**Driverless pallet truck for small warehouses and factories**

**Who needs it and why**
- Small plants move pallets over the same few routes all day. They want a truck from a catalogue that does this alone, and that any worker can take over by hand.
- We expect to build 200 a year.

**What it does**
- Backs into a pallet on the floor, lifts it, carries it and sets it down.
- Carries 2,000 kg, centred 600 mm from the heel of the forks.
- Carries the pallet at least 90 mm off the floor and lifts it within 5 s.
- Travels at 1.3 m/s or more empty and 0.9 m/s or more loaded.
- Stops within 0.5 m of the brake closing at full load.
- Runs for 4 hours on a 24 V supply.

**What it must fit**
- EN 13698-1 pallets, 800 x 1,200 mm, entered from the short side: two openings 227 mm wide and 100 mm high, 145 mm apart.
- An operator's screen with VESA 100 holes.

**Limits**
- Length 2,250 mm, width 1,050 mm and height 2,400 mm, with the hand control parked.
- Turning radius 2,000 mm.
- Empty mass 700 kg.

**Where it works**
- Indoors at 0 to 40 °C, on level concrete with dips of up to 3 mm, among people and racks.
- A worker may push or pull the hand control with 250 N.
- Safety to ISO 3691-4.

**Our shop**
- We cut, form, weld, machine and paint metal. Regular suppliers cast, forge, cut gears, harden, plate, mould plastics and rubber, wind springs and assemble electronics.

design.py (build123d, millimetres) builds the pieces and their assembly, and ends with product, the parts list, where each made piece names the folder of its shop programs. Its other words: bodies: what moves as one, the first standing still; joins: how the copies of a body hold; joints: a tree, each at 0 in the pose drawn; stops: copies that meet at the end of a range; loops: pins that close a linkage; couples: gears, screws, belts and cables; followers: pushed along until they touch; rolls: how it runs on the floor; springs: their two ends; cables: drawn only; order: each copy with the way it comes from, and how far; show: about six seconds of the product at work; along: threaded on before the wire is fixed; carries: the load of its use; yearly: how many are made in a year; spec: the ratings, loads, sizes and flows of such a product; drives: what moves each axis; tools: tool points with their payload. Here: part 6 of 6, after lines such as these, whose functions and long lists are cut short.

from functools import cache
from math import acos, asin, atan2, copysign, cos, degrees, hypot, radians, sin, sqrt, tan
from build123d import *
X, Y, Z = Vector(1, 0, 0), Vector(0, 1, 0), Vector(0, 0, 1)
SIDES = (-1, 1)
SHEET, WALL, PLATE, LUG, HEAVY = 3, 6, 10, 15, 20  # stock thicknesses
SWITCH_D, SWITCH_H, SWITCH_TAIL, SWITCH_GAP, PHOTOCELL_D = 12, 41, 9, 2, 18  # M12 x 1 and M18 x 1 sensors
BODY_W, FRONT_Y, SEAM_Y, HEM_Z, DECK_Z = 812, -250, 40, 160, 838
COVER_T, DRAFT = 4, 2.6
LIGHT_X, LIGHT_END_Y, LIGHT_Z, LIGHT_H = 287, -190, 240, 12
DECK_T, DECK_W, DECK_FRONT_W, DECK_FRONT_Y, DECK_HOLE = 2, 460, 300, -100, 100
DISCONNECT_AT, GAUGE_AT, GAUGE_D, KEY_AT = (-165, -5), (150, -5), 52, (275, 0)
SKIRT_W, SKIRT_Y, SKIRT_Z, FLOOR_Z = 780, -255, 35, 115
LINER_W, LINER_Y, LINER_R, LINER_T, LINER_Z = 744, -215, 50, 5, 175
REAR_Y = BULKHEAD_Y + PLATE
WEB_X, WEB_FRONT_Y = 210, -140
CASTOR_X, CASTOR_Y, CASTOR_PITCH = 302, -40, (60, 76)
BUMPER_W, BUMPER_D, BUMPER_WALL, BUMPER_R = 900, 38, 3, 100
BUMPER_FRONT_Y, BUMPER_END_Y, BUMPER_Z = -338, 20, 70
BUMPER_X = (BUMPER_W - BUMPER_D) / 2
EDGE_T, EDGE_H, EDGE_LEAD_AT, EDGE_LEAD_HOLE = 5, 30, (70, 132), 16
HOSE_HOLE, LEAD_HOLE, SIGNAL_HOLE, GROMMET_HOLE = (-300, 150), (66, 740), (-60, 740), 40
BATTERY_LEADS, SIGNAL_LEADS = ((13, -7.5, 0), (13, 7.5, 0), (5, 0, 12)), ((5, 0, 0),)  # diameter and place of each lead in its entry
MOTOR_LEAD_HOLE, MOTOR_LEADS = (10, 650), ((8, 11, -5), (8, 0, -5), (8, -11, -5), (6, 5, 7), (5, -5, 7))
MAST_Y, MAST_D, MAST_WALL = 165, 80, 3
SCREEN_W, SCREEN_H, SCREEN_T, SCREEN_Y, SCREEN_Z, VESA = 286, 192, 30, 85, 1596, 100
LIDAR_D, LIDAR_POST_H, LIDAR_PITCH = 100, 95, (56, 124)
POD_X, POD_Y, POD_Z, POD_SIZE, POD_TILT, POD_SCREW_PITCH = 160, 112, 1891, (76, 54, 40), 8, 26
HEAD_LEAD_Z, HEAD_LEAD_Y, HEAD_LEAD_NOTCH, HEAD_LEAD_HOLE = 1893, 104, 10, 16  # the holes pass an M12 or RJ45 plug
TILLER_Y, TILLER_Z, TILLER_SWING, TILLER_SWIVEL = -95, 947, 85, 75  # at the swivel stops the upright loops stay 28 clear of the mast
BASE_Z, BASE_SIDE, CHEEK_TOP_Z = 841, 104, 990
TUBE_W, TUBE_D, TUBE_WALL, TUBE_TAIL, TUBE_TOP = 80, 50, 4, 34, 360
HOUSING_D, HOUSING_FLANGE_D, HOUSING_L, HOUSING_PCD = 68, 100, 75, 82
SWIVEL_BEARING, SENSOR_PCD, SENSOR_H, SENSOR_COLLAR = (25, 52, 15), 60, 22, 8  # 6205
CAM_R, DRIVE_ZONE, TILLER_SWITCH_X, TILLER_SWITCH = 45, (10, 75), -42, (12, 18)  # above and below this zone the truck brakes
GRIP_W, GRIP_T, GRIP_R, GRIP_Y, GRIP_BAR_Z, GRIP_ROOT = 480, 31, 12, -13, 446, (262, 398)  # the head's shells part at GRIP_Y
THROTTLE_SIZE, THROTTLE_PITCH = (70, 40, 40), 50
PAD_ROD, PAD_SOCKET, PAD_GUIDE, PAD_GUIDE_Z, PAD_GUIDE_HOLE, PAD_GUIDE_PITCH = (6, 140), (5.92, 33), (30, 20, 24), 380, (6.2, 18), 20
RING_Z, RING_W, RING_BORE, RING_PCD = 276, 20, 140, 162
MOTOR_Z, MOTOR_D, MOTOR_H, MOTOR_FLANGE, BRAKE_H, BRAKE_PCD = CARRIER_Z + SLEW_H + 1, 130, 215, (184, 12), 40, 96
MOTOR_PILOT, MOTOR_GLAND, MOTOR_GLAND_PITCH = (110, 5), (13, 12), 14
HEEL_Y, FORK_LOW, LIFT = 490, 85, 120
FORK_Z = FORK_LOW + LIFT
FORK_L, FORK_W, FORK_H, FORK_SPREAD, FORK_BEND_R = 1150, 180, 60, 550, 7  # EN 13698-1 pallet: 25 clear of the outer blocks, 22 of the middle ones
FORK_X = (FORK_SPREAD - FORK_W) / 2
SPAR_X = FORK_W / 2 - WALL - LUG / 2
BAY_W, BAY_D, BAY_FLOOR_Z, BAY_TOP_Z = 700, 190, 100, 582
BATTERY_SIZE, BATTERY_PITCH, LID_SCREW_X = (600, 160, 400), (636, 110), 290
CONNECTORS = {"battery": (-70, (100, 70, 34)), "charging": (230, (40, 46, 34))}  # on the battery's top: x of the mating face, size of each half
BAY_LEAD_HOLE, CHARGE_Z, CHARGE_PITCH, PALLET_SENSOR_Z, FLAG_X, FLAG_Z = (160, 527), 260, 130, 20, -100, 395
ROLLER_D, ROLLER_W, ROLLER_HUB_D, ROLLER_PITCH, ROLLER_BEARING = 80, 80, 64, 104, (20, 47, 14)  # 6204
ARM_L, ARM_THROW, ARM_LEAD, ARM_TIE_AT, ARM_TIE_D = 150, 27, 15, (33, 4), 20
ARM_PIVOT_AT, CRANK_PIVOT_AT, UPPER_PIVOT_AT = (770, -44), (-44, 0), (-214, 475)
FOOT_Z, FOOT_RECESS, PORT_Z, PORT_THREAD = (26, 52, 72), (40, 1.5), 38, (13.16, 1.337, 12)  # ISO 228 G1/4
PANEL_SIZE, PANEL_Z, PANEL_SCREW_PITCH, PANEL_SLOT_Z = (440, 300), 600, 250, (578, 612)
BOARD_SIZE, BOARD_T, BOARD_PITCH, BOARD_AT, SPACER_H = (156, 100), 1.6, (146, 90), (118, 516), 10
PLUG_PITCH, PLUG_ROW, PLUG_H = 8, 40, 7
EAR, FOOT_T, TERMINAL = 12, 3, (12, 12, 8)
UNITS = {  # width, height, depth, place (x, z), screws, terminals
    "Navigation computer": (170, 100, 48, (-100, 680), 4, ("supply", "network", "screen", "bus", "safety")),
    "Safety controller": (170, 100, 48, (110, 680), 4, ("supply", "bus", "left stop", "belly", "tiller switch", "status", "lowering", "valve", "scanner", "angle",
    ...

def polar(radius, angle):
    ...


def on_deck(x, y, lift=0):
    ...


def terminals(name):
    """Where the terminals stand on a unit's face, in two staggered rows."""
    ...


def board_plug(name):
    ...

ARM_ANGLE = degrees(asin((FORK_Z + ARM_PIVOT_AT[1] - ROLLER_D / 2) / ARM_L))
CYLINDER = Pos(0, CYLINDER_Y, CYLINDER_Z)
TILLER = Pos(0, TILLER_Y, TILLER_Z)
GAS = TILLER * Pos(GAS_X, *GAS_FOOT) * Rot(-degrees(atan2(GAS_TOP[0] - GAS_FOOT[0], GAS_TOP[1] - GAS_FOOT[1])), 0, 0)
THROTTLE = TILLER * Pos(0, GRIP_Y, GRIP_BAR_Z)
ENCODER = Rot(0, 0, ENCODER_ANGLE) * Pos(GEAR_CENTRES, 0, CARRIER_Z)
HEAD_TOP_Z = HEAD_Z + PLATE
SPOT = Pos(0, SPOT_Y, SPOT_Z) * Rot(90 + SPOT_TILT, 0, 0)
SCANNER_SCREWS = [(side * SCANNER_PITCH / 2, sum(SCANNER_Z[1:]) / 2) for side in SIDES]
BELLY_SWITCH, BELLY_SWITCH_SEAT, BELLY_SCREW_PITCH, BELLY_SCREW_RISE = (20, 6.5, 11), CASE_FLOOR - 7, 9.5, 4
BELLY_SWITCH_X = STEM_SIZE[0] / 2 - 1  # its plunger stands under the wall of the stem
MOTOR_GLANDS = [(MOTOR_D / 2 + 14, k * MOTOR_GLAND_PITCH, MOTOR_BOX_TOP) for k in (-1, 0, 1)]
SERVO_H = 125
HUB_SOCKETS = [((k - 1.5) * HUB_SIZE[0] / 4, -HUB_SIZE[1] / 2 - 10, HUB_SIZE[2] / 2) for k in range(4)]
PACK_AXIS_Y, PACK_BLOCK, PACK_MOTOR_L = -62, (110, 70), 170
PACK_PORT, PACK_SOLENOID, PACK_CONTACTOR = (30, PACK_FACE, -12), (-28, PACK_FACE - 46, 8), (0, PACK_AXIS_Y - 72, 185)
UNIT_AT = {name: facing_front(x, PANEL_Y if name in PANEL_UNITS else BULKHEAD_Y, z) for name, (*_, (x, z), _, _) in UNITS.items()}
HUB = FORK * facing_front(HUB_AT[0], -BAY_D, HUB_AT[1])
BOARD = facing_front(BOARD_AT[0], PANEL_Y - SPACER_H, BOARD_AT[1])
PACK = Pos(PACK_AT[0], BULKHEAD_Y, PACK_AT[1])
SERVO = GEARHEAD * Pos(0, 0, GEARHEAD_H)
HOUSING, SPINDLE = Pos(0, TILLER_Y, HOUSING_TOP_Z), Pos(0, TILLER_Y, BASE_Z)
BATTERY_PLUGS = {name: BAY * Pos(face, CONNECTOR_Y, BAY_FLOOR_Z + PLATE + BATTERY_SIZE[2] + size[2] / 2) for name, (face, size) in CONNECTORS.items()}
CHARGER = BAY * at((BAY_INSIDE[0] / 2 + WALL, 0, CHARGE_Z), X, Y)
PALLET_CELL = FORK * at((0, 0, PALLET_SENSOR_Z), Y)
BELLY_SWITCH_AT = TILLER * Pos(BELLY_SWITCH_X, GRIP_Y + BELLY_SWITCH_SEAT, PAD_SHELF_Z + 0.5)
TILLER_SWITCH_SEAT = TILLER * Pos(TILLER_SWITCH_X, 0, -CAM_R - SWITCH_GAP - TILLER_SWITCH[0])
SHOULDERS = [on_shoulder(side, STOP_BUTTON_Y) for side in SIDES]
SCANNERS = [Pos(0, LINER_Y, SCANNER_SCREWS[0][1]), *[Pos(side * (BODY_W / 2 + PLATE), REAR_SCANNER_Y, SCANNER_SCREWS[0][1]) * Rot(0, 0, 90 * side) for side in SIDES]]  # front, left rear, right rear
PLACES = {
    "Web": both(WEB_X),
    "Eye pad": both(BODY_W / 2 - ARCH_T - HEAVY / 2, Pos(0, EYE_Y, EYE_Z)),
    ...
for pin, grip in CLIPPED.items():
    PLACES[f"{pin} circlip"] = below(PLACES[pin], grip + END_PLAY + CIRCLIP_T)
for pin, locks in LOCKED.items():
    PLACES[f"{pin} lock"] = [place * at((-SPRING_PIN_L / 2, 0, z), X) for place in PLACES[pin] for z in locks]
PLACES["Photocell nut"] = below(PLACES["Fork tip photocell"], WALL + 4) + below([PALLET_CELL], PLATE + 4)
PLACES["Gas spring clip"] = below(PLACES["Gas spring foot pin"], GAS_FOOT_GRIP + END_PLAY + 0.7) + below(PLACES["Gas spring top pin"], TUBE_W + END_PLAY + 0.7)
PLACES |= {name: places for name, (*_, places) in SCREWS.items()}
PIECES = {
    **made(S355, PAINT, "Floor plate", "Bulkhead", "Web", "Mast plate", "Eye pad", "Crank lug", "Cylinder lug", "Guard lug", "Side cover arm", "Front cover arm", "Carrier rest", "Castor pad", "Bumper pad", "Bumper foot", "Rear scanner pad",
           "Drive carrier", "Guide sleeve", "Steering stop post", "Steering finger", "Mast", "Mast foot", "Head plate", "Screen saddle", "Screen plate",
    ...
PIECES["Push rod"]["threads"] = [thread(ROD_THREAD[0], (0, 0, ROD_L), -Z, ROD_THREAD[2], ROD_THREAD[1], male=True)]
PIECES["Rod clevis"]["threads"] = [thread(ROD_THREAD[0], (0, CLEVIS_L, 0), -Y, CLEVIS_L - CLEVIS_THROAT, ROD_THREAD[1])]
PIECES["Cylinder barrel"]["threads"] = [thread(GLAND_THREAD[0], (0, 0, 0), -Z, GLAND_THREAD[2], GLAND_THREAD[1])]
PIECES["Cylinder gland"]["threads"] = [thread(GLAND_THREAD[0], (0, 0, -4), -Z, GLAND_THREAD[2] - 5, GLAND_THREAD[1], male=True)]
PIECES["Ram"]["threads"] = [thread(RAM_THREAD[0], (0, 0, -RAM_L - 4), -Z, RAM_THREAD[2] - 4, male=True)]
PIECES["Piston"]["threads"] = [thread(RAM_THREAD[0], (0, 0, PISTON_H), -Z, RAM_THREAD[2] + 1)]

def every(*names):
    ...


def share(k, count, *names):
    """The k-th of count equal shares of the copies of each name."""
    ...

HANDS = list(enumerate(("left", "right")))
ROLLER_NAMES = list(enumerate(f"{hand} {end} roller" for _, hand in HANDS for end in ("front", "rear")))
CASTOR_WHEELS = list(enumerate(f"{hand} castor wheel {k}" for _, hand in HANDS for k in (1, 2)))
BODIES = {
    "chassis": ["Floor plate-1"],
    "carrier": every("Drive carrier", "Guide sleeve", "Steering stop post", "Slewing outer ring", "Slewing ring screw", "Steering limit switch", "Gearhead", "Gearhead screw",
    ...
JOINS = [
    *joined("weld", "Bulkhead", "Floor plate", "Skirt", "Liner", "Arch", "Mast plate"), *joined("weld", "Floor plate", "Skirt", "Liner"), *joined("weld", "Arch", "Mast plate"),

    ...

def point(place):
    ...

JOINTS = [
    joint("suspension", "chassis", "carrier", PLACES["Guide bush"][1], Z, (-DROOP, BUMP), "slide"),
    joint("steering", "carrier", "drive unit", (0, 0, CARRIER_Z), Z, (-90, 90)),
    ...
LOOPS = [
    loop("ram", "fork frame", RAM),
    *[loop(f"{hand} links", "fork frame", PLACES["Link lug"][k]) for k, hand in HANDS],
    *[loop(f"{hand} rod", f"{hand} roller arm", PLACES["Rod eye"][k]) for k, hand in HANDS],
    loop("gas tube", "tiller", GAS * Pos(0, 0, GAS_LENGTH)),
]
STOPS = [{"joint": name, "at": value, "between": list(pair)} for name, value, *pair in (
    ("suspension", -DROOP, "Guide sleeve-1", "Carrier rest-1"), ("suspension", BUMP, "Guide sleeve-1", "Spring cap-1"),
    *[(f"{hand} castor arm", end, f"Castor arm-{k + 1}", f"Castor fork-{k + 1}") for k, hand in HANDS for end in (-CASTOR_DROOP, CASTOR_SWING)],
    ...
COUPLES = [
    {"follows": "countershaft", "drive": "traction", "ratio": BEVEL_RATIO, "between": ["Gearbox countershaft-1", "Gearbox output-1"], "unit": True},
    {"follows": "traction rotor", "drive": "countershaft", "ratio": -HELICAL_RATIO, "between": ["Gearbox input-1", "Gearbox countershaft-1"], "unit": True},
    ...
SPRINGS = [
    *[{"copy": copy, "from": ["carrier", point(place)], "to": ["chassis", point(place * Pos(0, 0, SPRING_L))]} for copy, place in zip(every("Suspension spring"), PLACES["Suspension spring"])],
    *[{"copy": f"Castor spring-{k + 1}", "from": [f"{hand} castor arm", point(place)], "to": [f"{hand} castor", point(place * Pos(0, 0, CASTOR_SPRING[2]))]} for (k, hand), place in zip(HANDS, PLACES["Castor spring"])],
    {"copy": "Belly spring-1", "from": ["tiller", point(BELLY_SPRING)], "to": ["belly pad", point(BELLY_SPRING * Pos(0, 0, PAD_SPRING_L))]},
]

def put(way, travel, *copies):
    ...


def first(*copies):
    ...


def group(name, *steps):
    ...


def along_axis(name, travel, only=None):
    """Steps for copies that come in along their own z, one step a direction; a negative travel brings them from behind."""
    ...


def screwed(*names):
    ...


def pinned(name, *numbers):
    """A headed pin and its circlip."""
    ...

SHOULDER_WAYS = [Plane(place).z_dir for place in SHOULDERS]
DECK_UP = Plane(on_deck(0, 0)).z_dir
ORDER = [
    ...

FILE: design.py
    *[group(f"{hand} side arm", first(f"Side arm root-{k + 1}"), put(X * SIDES[k], 10, *share(k, 2, "Side arm")), put(X * SIDES[k], 8, f"Side arm grommet-{k + 1}")) for k, hand in HANDS],
    *[put(X * SIDES[k], 10, f"@{hand} side arm") for k, hand in HANDS], *screwed("Side arm screw"),
    *[put(X * SIDES[k], 60, f"Obstacle sensor-{k + 1}") for k, _ in HANDS], *screwed("Obstacle sensor screw"),
    put(Z, 10, "Spotlight bracket"), *screwed("Spotlight bracket screw"), put(-Z, 60, "Spotlight", "Spotlight lens"), *screwed("Spotlight screw"),
    # Cover and deck
    group("cover",
          first("Front cover"), put(-DECK_UP, 10, *every("Cover insert")), put(-Y, 130, "Left red panel"), put(-Y, 130, "Right red panel"), put(-Y, 70, *every("Light strip")),
          *[step for k, way in enumerate(SHOULDER_WAYS, 1) for step in (put(way, 10, f"Stop button collar-{k}"), put(way, 25, f"Stop button-{k}"), put(-way, 12, f"Stop button contacts-{k}"))],
          put(DECK_UP, 16, "Key switch"), put(-DECK_UP, 12, "Key switch contacts")),
    put(-Y, 310, "@cover"), *along_axis("Cover sleeve", 8), *screwed("Cover screw"),
    group("deck", first("Deck"), put(DECK_UP, 14, "Disconnect knob"), put(-DECK_UP, 12, "Disconnect switch"), put(DECK_UP, 50, "Battery gauge")),
    put(Z, 80, "@deck"), *screwed("Deck screw"),
    # Tiller
    group("tiller base",
          first("Tiller base"), *[put(X * SIDES[k], 10, f"Tiller cheek-{k + 1}") for k, _ in HANDS], put(X, 145, "Tiller stop bar"), put(Z, 10, *every("Gas spring lug")),
          put(X, 10, "Switch tab"), put(-Z, 16, "Swivel dowel"), put(Z, 20, "Tiller switch")),
    put(Z, 20, "@tiller base"), *screwed("Tiller base screw"),
    group("throttle", first("Throttle unit", "Throttle hub"), put(X, 150, "Throttle shaft"), put(-X, 55, "Left paddle"), put(X, 55, "Right paddle")),
    group("belly pad", first("Belly pad"), put(X, 38, "Belly pad pin"), put(-Z, 50, "Pad rod"), put(-Z, 50, "Belly spring"), put(-Z, 20, "Pad guide")),
    group("tiller head",
          first("Rear shell"), put(-Y, 40, "Belly switch", "Belly switch plunger"), *screwed("Belly switch screw"), put(-Y, 50, "@belly pad"), *screwed("Pad guide screw"), put(-Y, 50, "@throttle"), *screwed("Throttle screw"),
          put(-Y, 50, "Front shell"), *screwed("Wing screw", "Top screw", "Grip screw"), put(Y, 10, *every("Lift keypad"))),
    group("tiller",
          first("Tiller arm"), *[put(X * SIDES[k], 20, f"Tiller boss-{k + 1}") for k, _ in HANDS], put(-X, 15, "Tiller cam"), *along_axis("Tiller bush", 28),
          put(-Plane(GAS).z_dir, 200, "Gas spring rod", "Gas spring tube"), *along_axis("Gas spring top pin", 90), put(Z, 14, "Gas spring clip-2"), put(Z, 125, "@tiller head"), *screwed("Tiller head screw", "Lead clip screw")),
    put(Z, 120, "@tiller"), *pinned("Tiller pin"), *along_axis("Gas spring foot pin", 32), put(Z, 14, "Gas spring clip-1"),
    put(-Y, 10, "Tiller fascia"), *screwed("Fascia screw"),
    # Guard, hatch, bumper and lifting eyes
    put(Z, 680, "Linkage guard"), *screwed("Guard screw"), put(-Y, 10, "Wheel hatch"), *screwed("Hatch screw"),
    group("bumper", first("Bumper"), put(-Z, 70, *every("Bumper foot")), put(Y, 18, *every("Bumper plug")), put(-Y, 400, "Safety edge")),
    put(-Y, 300, "@bumper"), *screwed("Bumper screw"), *along_axis("Lifting eye", 30),
]


# ---- Cables ----
# Traction rail, 24 V, 200 A, and 350 A for seconds: battery, 350 A plug under the bay's lid, 200 A fuse, disconnect switch, main contactor,
#   and back from the minus busbar to the plug; 50 mm2 cores.
#   Traction drive (25 mm2): motor (3 x 16 mm2, 200 A peak), brake and drive encoder (one lead).
#   Steering drive (6 mm2, plus through a 40 A fuse, minus from the busbar): servo motor with its encoder (one hybrid lead, 60 A peak), absolute encoder, two limit switches.
#   Power pack: motor through its own contactor (25 mm2, 90 A). The charging plate is plugged to the battery's management board,
#   which keeps its contacts dead until the truck has docked.
# Control rail, 24 V, 8 A: from the contactor's live side through a 10 A fuse and the key switch to the converter, which feeds the next four.
#   Navigation computer: screen, router, the safety controller's bus, and the CAN bus to the IO board.
#   Router: lidar and both obstacle sensors, with their supply.
#   Safety controller: in, both stop buttons, scanners (the rear two linked through the front one), bumper edge, mode and reset from the key switch, tiller switch, belly switch, the motor's safety encoder
#   and the steering encoder; out, the contactor's coil, the lowering valve, each drive's safe torque off, which also drops the brake, and the tiller's state to the IO board.
#     Automatic: the scanners' fields follow speed and steering angle, forks first is held to 0.3 m/s (ISO 3691-4), and a lowered tiller stops the truck.
#     Manual: the fields are muted, the drives are enabled only in the tiller's drive zone, and the belly switch forbids travel toward the operator.
#   IO board: out, lowering (through the safety controller), pump contactor, speaker, light strips, spotlight; in, lift switches, the tiller's state
#   through their hub; bus to both drives, the tiller sensor, the throttle unit with its keypads, the gauge and the battery.
#     Its five bus leads end in 4-way JST XH plugs (24 V, CAN high, CAN low, ground); those of the computer and the drives leave way 1 empty.
# Between its ends the harness is tied to webs, bulkhead and plate; the ties are left undrawn
PLUS, MINUS, POWER, SIGNAL, NETWORK = "red rubber", "black rubber", "orange rubber", "dark grey rubber", "green rubber"
FRONT_LANE, BACK_LANE, MIDDLE_LANE, DUCT_Z, LOW_DUCT_Z = -228, -116, 150, sum(PANEL_SLOT_Z) / 2, 430
LOOP_Y, LOOP_Z, TOP_LANE, LOW_LANE = (REAR_Y + HEEL_Y - BAY_D) / 2, 520, 740, 225
COIL_R, COIL_STEP, COIL_Z, COIL_PITCH, COIL_QUARTERS = 78, 9, 618, 16, 7
FIXED, LIFTED, STEERED, SPRUNG = ((body, "chassis") for body in ("chassis", "fork frame", "drive unit", "carrier"))


def terminal(unit, name):
    return (UNIT_AT[unit] * Pos(*terminals(unit)[name], UNITS[unit][2] + TERMINAL[2])).position


def plug(name):
    return (BOARD * Pos(*board_plug(name), BOARD_T + PLUG_H)).position


def spot(place, *offset):
    return (place * Pos(*offset)).position


def laid(d, finish, corners, bodies, bend=4):
    """A cable through corners, each on a body, with a radius of bend diameters; it sweeps past legs that are too short for it."""
    through, last = [], len(corners) - 2
    for k, (a, b) in enumerate(zip(corners, corners[1:])):
        way, length = (b - a).normalized(), (b - a).length
        start, end = bend * d * (k > 0), length - bend * d * (k < last)
        marks = [(start, k), (end, k + 1)] if end - start > d else [(0, k)] if k == 0 else [(length, k + 1)] if k == last else [(length / 2, k)] if length > 5 * d else []
        through += [[bodies[n], list(a + way * along), list(way)] for along, n in marks]
    return {"d": d, "finish": finish, "through": through}


def run(d, finish, start, end, moves, *stops, on=FIXED, bend=4):
    """A cable laid square: each word of moves names the axes that it runs along next, to the next stop or, the last time, to its end; at | it leaves the first body."""
    corners, bodies, stops, words = [Vector(start)], [on[0]], iter(stops), moves.split()
    for k, word in enumerate(words):
        if word != "|":
            to = lambda n, axis: next(stops) if axis in "".join(words[k + 1:]) else list(Vector(end))[n]
            corners.append(Vector([to(n, axis) if axis in word else list(corners[-1])[n] for n, axis in enumerate("xyz")]))
            bodies.append(on["|" in words[:k]])
    return laid(d, finish, corners, bodies, bend)


def link(d, finish, start, end, lane=0, duct=0):
    """Between two terminals that look to the front: out to a lane, along the duct, and in again."""
    return run(d, finish, start, end, "y z x z y", FRONT_LANE + lane, DUCT_Z + duct)


def behind(d, finish, start, end, slot, duct, moves, *stops, on=FIXED):
    """From the front of the electronics plate through one of its slots."""
    return run(d, finish, start, end, "y xz " + moves, FRONT_LANE, slot, DUCT_Z + duct, *stops, on=on)


def fork_lead(side, socket):
    """From the tip along the corner over the inner spar, under the crank hub, over the cross tube and across under the tips of the horns."""
    lane, under = side * (FORK_X - SPAR_X + 4.5), FORK_Z - WALL - FORK_BEND_R / 2
    start, end = spot(PLACES["Fork tip photocell"][side > 0], 0, 0, -50), spot(HUB, *HUB_SOCKETS[socket])
    corners = [start, (start.X, start.Y - 18, start.Z), (lane + side * 18, start.Y - 18, under), (lane + side * 18, start.Y - 60, under), (lane, start.Y - 110, under), (lane, HEEL_Y + 70, under), (lane + side * 12, HEEL_Y + 30, under), (lane + side * 12, HEEL_Y - 15, under - 22),
               (lane + side * 12, HEEL_Y - 95, under - 22), (lane + side * 12, HEEL_Y - 110, FORK_Z + 82), *[(x, HEEL_Y - 168, FORK_Z + 82) for x in (lane + side * 12, end.X)], (end.X, end.Y, FORK_Z + 82), end]
    return laid(4, SIGNAL, [Vector(corner) for corner in corners], ["fork frame"] * len(corners))


def tiller_lead(d, start, shift, *head):
    """Up the hollow spindle, through the slot of the gas spring and up the arm to the points in the head; shift keeps two leads apart."""
    low = [start, (start.X, FRONT_LANE, start.Z), (start.X, FRONT_LANE, DUCT_Z)]
    shared = [(start.X, TILLER_Y, DUCT_Z), (2, TILLER_Y, DUCT_Z), (2, TILLER_Y, BASE_Z + 24), (-16, TILLER_Y - 36, TILLER_Z - 38),
              (2, TILLER_Y - 38, TILLER_Z + 5), (2, TILLER_Y - 8, TILLER_Z + 28), (-15, TILLER_Y - 8, TILLER_Z + 70), (-15, TILLER_Y - 8, TILLER_Z + 200), (-15, TILLER_Y, TILLER_Z + 260)]
    corners = [*map(Vector, low), *[Vector(corner) + Vector(shift) for corner in shared], *head]
    return laid(d, SIGNAL, corners, ["chassis"] * 5 + ["tiller base"] * 2 + ["tiller"] * (5 + len(head)))


def belly_lead():
    """From the arm up behind the throttle unit."""
    end, side = spot(BELLY_SWITCH_AT, 4, -BELLY_SWITCH[1] / 2, 0), BELLY_SWITCH_X + 4
    return tiller_lead(3, terminal("Safety controller", "belly"), (-1, -4.1, 0), spot(TILLER, side, -4, TUBE_TOP - 20), spot(TILLER, side, -4, PAD_GUIDE_Z), end - Z * 66, end)


def motor_lead(k, finish, start, end, moves, *stops):
    """Wound in a loose coil over the brake, which takes up the steering; the entry in the web grips it, and from there it is laid square."""
    (d, across, up), radius = MOTOR_LEADS[k], COIL_R - k * COIL_STEP
    entry = Vector(WEB_X - PLATE, MOTOR_LEAD_HOLE[0] + across, MOTOR_LEAD_HOLE[1] + up)
    coil = [[STEERED[n > COIL_QUARTERS // 2], [*polar(radius, -90 * n), COIL_Z + COIL_PITCH * n / 4], [*polar(1, -90 * n - 90), 0]] for n in range(1, COIL_QUARTERS + 1)]
    lead = run(d, finish, entry, end, moves, *stops, bend=3)
    return lead | {"through": [["drive unit", list(start), list(Z)], *coil, *lead["through"]]}


def pole(name, side):
    """Where a lead leaves a battery plug."""
    long, wide, _ = CONNECTORS[name][1]
    return spot(BATTERY_PLUGS[name], long, side * wide / 4, 0)


def keypad_lead(k):
    start, end = PLACES["Lift keypad"][k].position, spot(THROTTLE, SIDES[k] * 26, 0, -THROTTLE_SIZE[2] / 2)
    return run(3, SIGNAL, start, end, "y xz z", TILLER_Z + TUBE_TOP + 28, on=("tiller",) * 2)


DISCONNECT_FOOT, KEY_FOOT, GAUGE_FOOT = (spot(on_deck(*where), 0, 0, -depth) for where, depth in ((DISCONNECT_AT, 68), (KEY_AT, COVER_T + 34), (GAUGE_AT, 44 - DECK_T)))
BRAKE_TOP = Vector(0, 0, MOTOR_Z + MOTOR_H + BRAKE_H)
PACK_TOP, PACK_RELAY = spot(PACK, 0, PACK_AXIS_Y, PACK_BLOCK[1] / 2 + PACK_MOTOR_L), spot(PACK, *PACK_CONTACTOR)
HEAD_BEND_Z = HEAD_TOP_Z + 36

CABLES = [
    # Traction rail
    *[run(d, finish, pole("battery", side), end, "x y | z x z y " + moves, BAY_LEAD_HOLE[0] + x, LOOP_Y, LOOP_Z - x, LEAD_HOLE[0] - x, LEAD_HOLE[1], 105 - x, on=LIFTED, bend=3)
      for side, (d, x, _), finish, end, moves in zip(SIDES, BATTERY_LEADS, (MINUS, PLUS), (terminal("Minus busbar", "battery"), terminal("Main fuse", "in")), ("xz y", "x z y"))],
    run(13, PLUS, terminal("Main fuse", "out"), DISCONNECT_FOOT + Y * 14, "y z x y z", 112, TOP_LANE - 40),
    run(13, PLUS, DISCONNECT_FOOT - Y * 14, terminal("Main contactor", "in"), "z y x z y", TOP_LANE - 24, 84),
    run(10, PLUS, terminal("Main contactor", "out"), terminal("Traction drive", "plus"), "y xz y", 84),
    run(10, MINUS, terminal("Minus busbar", "traction"), terminal("Traction drive", "minus"), "y xz y", 68),
    run(10, PLUS, terminal("Main contactor", "pump"), PACK_RELAY, "y z x z", TOP_LANE + 12),
    run(10, MINUS, terminal("Minus busbar", "pump"), PACK_TOP - Y * 30, "y xz x z", WEB_X + 20, TOP_LANE + 28),
    run(6, PLUS, terminal("Traction drive", "feed"), terminal("Steering fuse", "in"), "y xz y", 90),
    run(6, PLUS, terminal("Steering fuse", "out"), terminal("Steering drive", "plus"), "y xz y", 118),
    run(6, MINUS, terminal("Minus busbar", "steering"), terminal("Steering drive", "minus"), "y xz y", 76),
    *[motor_lead(k, POWER, Vector(gland) + Z * (MOTOR_Z + MOTOR_GLAND[1]), terminal("Traction drive", phase), "x z y") for k, (gland, phase) in enumerate(zip(reversed(MOTOR_GLANDS), "UVW"))],
    motor_lead(3, SIGNAL, BRAKE_TOP + Vector(44, -12), terminal("Traction drive", "brake"), "x z y"),
    run(9, POWER, spot(SERVO, -36, 0, SERVO_H - 5), terminal("Steering drive", "motor"), "z | xy x z x y", DUCT_Z + 25, -30, 120, MIDDLE_LANE, on=SPRUNG),
    run(5, SIGNAL, spot(ENCODER, 0, 0, 44), terminal("Steering drive", "encoder"), "z | y x y xz y", 530, BACK_LANE, 180, 104, on=SPRUNG),
    *[run(4, SIGNAL, spot(switch, 0, 0, -SWITCH_TAIL), terminal("Steering drive", end), "z y | x z y x z y", RING_Z + 6, y, 197, LOW_LANE, 48 + y / 30, on=SPRUNG)
      for switch, end, y in zip(PLACES["Steering limit switch"], ("front", "rear"), (-182, 185))],
    *[run(9, finish, spot(CHARGER, 6 * k, 0, 0), pole("charging", k), "x yz x", BATTERY_SIZE[0] / 2 + 9, on=("fork frame",) * 2, bend=3) for k, finish in zip(SIDES, (MINUS, PLUS))],
    # Control rail
    run(5, PLUS, terminal("Main contactor", "key"), terminal("Control fuse", "in"), "y xz y", 112),
    run(5, PLUS, terminal("Control fuse", "out"), KEY_FOOT + Y * 6, "y x y z", 60),
    run(5, PLUS, terminal("Converter", "plus"), KEY_FOOT - Y * 6, "y z x y z", FRONT_LANE - 12, DUCT_Z + 18),
    run(5, MINUS, terminal("Converter", "minus"), terminal("Minus busbar", "converter"), "y z x y z y", FRONT_LANE - 12, DUCT_Z + 11, 40),
    link(5, POWER, terminal("Converter", "computer"), terminal("Navigation computer", "supply")),
    link(5, POWER, terminal("Converter", "router"), terminal("Router", "supply"), 16, -16),
    link(5, POWER, terminal("Converter", "safety"), terminal("Safety controller", "supply"), -12, 4),
    link(5, POWER, terminal("Converter", "board"), plug("supply"), -12, -3),
    link(5, NETWORK, terminal("Navigation computer", "network"), terminal("Router", "computer"), -6, 24),
    link(5, SIGNAL, terminal("Navigation computer", "bus"), plug("computer"), 2, 24),
    # Safety circuit
    *[run(5, SIGNAL, terminal("Safety controller", f"{hand} stop"), spot(SHOULDERS[k], 0, 0, -COVER_T - 40), "y z x y z xyz", FRONT_LANE - 12, DUCT_Z + 30, *spot(SHOULDERS[k], 0, 0, -100)) for k, hand in HANDS],
    run(6, SIGNAL, terminal("Safety controller", "scanner"), (0, LINER_Y, SCANNER_SCREWS[0][1]), "y z xyz z y", FRONT_LANE - 12, LOW_DUCT_Z, LINER_Y + 25, LOW_DUCT_Z - 70),
    *[run(4, SIGNAL, place.position, (side * 5.5, LINER_Y, SCANNER_SCREWS[0][1]), "x y x y", side * 384, LINER_Y + 32) for side, place in zip(SIDES, SCANNERS[1:])],
    run(5, SIGNAL, terminal("Safety controller", "contactor"), terminal("Main contactor", "coil"), "y z x y z y", FRONT_LANE - 6, DUCT_Z - 16, 46),
    run(5, SIGNAL, terminal("Safety controller", "traction"), terminal("Traction drive", "enable"), "y z x y z y", FRONT_LANE - 6, DUCT_Z - 23, 60),
    run(5, SIGNAL, terminal("Safety controller", "steering"), terminal("Steering drive", "enable"), "y z x y z y", FRONT_LANE - 6, DUCT_Z - 30, 54),

    run(5, SIGNAL, terminal("Safety controller", "mode"), KEY_FOOT + X * 8, "y z x y z", FRONT_LANE - 6, DUCT_Z + 4),
    motor_lead(4, SIGNAL, BRAKE_TOP + Vector(34, -8), terminal("Safety controller", "speed"), "x z y x z y", WEB_X + 36, DUCT_Z - 8, FRONT_LANE),
    run(5, SIGNAL, spot(ENCODER, 0, 9, 44), terminal("Safety controller", "angle"), "z | y z y x z y", 540, BACK_LANE + 8, DUCT_Z - 6, FRONT_LANE + 8, on=SPRUNG),
    run(4, SIGNAL, (BUMPER_X + (BUMPER_D + EDGE_T) / 2, BUMPER_END_Y, BUMPER_Z), terminal("Safety controller", "edge"), "y xz x z y z y x z y", EDGE_LEAD_AT[0], SKIRT_W / 2 + 12, EDGE_LEAD_AT[1], CASTOR_X + 30, LINER_Z, LINER_Y + 25, DUCT_Z - 38, FRONT_LANE),
    behind(3, SIGNAL, terminal("Safety controller", "tiller switch"), spot(TILLER_SWITCH_SEAT, SWITCH_D / 2, 0, 4 - TILLER_SWITCH[1]), 70, 6, "y z x | z x", DUCT_Z + 60, -3, on=("chassis", "tiller base")),
    belly_lead(),
    link(5, NETWORK, terminal("Navigation computer", "safety"), terminal("Safety controller", "bus"), -4, 14),
    # IO board
    run(5, SIGNAL, plug("drives"), terminal("Traction drive", "bus"), "y z x y z y", FRONT_LANE + 30, LOW_DUCT_Z, 50),
    run(5, SIGNAL, terminal("Traction drive", "bus out"), terminal("Steering drive", "bus"), "y xz y", 100),
    link(4, SIGNAL, plug("tiller switch"), terminal("Safety controller", "status"), 8, 10),
    link(4, SIGNAL, plug("valve"), terminal("Safety controller", "lowering"), 8, -28),
    run(5, SIGNAL, terminal("Safety controller", "valve"), spot(PACK, *PACK_SOLENOID), "y z x y", FRONT_LANE - 4),
    run(4, SIGNAL, plug("pump"), PACK_RELAY - Z * 60, "y z x y z", FRONT_LANE + 30, LOW_DUCT_Z + 6),
    run(4, SIGNAL, plug("speaker"), terminal("Speaker", "in"), "y z x y xz y", FRONT_LANE + 24, LOW_DUCT_Z, -350, 30),
    *[run(4, SIGNAL, plug(f"{hand} light"), (SIDES[k] * (LIGHT_X + 20), FRONT_Y + PLATE - 1, LIGHT_Z), "y z x z y", FRONT_LANE + 16, LOW_DUCT_Z - 8) for k, hand in HANDS],
    behind(4, SIGNAL, plug("lift top"), spot(PLACES["Lift limit switch"][0], 0, 0, -SWITCH_TAIL), plug("lift top").X, 5, "y x yz", BACK_LANE),
    behind(4, SIGNAL, plug("lift bottom"), spot(PLACES["Lift limit switch"][1], 0, 0, -SWITCH_TAIL), plug("lift bottom").X, -5, "y x y z y", BACK_LANE, 185),
    behind(4, SIGNAL, plug("gauge"), GAUGE_FOOT - Y * 14, GAUGE_FOOT.X + 12, -10, "y xz"),
    run(5, SIGNAL, pole("battery", 0) + Z * BATTERY_LEADS[2][2], GAUGE_FOOT + Y * 14, "x y | z x z y xy z", BAY_LEAD_HOLE[0], LOOP_Y + 12, LOOP_Z, LEAD_HOLE[0], LEAD_HOLE[1] + BATTERY_LEADS[2][2], 150, on=LIFTED),
    behind(5, SIGNAL, plug("forks"), spot(HUB, *HUB_SOCKETS[3]), plug("forks").X, 8, "y x z y z xy | z", 186, *SIGNAL_HOLE, LOOP_Y, 365, on=LIFTED[::-1]),
    fork_lead(-1, 0), fork_lead(1, 1),
    run(4, SIGNAL, spot(PALLET_CELL, 0, 0, -50), spot(HUB, *HUB_SOCKETS[2]), "y yz xy y z", HEEL_Y - 75, HEEL_Y - 110, FORK_Z + 70, HEEL_Y - 150, on=("fork frame",) * 2),
    # Tiller
    behind(4, SIGNAL, plug("tiller sensor"), spot(HOUSING, HOUSING_D / 2, 0, -HOUSING_L - SENSOR_H / 2), plug("tiller sensor").X, 0, "y z x"),
    tiller_lead(5, plug("tiller"), (0, 0, 0), spot(THROTTLE, -15, -GRIP_Y, -THROTTLE_SIZE[2] / 2)), keypad_lead(0), keypad_lead(1),
    # Mast
    behind(6, SIGNAL, terminal("Navigation computer", "screen"), (0, SCREEN_Y + SCREEN_T, SCREEN_Z), -84, -6, "y x z y", MAST_Y - 8),
    behind(6, NETWORK, terminal("Router", "lidar"), (0, MAST_Y, HEAD_TOP_Z + LIDAR_POST_H), -76, 0, "y x z"),
    *[behind(5, NETWORK, terminal("Router", hand), spot(PLACES["Obstacle sensor"][k], -22, 0, 0), -68 + 188 * k, -8, "y x z y z xyz", MAST_Y + 2, SIDES[k] * 7, HEAD_BEND_Z, POD_Y, HEAD_LEAD_Z) for k, hand in HANDS],
    behind(4, SIGNAL, plug("spotlight"), spot(SPOT, 0, -10, -24), plug("spotlight").X, 10, "y x z y z y", MAST_Y + 10, HEAD_BEND_Z + 12, HEAD_LEAD_Y - 7),
    # Hydraulic hose, DN6, listed with the cables
    run(12, MINUS, spot(PLACES["Hose fitting"][1], 0, 0, 40), spot(PLACES["Hose fitting"][0], 0, 0, 40), "y xz y z | x", 5, *HOSE_HOLE, on=("chassis", "barrel")),
]


PAYLOAD_KG, LOAD_CENTRE, RELIEF_BAR = 2000, 600, 160


def lifting(*drops):
    """Moves of the forks to each drop in turn; the floor keeps the bogies level."""
    tilt = lambda drop: degrees(asin((FORK_Z - drop + ARM_PIVOT_AT[1] - ROLLER_D / 2) / ARM_L)) - ARM_ANGLE
    return [{"move": {"lift": -drop} | {f"{hand} bogie": tilt(drop) for _, hand in HANDS}, "seconds": 0.2, "steady": True} for drop in drops]


product = {
    "name": "Autonomous pallet jack AGV",
    "yearly": 200,
    "pieces": PIECES,
    "bodies": BODIES,
    "joins": JOINS,
    "joints": JOINTS,
    "stops": STOPS,
    "loops": LOOPS,
    "couples": COUPLES,
    "followers": [{"joint": "plunger", "between": ["Belly switch plunger-1", "Belly pad-1"], "toward": 1}],
    "springs": SPRINGS,
    "cables": CABLES,
    "rolls": {"along": list(-Y), "driven_by": "traction", "wheels": [["traction", "Drive wheel tyre-1"], *[[name, f"Castor wheel-{k + 1}"] for k, name in CASTOR_WHEELS], *[[name, f"Roller tyre-{k + 1}"] for k, name in ROLLER_NAMES]]},
    "drives": [
        {"joint": "traction", "by": ["Traction motor-1", "Traction rotor-1"], "rated": 110, "peak": 330, "speed": 750, "brake": True},
        {"joint": "steering", "by": ["Steering motor-1", "Steering rotor-1"], "rated": 190, "peak": 400, "speed": 90},
        {"joint": "lift", "by": ["Cylinder barrel-1", "Ram-1"], "rated": 27500, "peak": 31400, "speed": 35},
    ],
    "tools": [{"on": copy, "at": point(place * Pos(0, LOAD_CENTRE, 0)), "payload_kg": PAYLOAD_KG / 2} for copy, place in zip(every("Fork channel"), PLACES["Fork channel"])],
    "order": ORDER,
    "show": [
        *lifting(*range(20, LIFT + 1, 20)),
        {"move": {"traction": -400}, "seconds": 1.2},
        *lifting(*range(LIFT - 20, -1, -20)),
        {"move": {"traction": 0}, "seconds": 1.2},
        {"move": {"tiller": 55}, "seconds": 0.6},
        {"move": {"steering": 60, "tiller swivel": 50}, "seconds": 0.8},
        {"move": {"steering": 0, "tiller swivel": 0}, "seconds": 0.8},
        {"move": {"tiller": 0}, "seconds": 0.6},
    ],
    "carries": [{"on": every("Fork channel"), "newtons": round(9.81 * PAYLOAD_KG)}],
    "spec": {
        "size": [HEEL_Y + FORK_L - BUMPER_FRONT_Y + BUMPER_D / 2 + EDGE_T, None, 2120],
        "grams": 600_000,
        "volts": 24,
        "run_hours": 4,
        "mates": [["Screen plate-1", "VESA 100"]],
        "loads": [{"in": "Cylinder barrel-1", "bar": RELIEF_BAR}, {"joint": "tiller", "newtons": 250}],
        "flows": [{"of": "oil", "bar": RELIEF_BAR, "in": point(PLACES["Hose fitting"][0] * Pos(0, 0, 38)), "out": point(CYLINDER * Pos(0, 0, FOOT_Z[2] + 10)), "bore": 5}],
    },
}
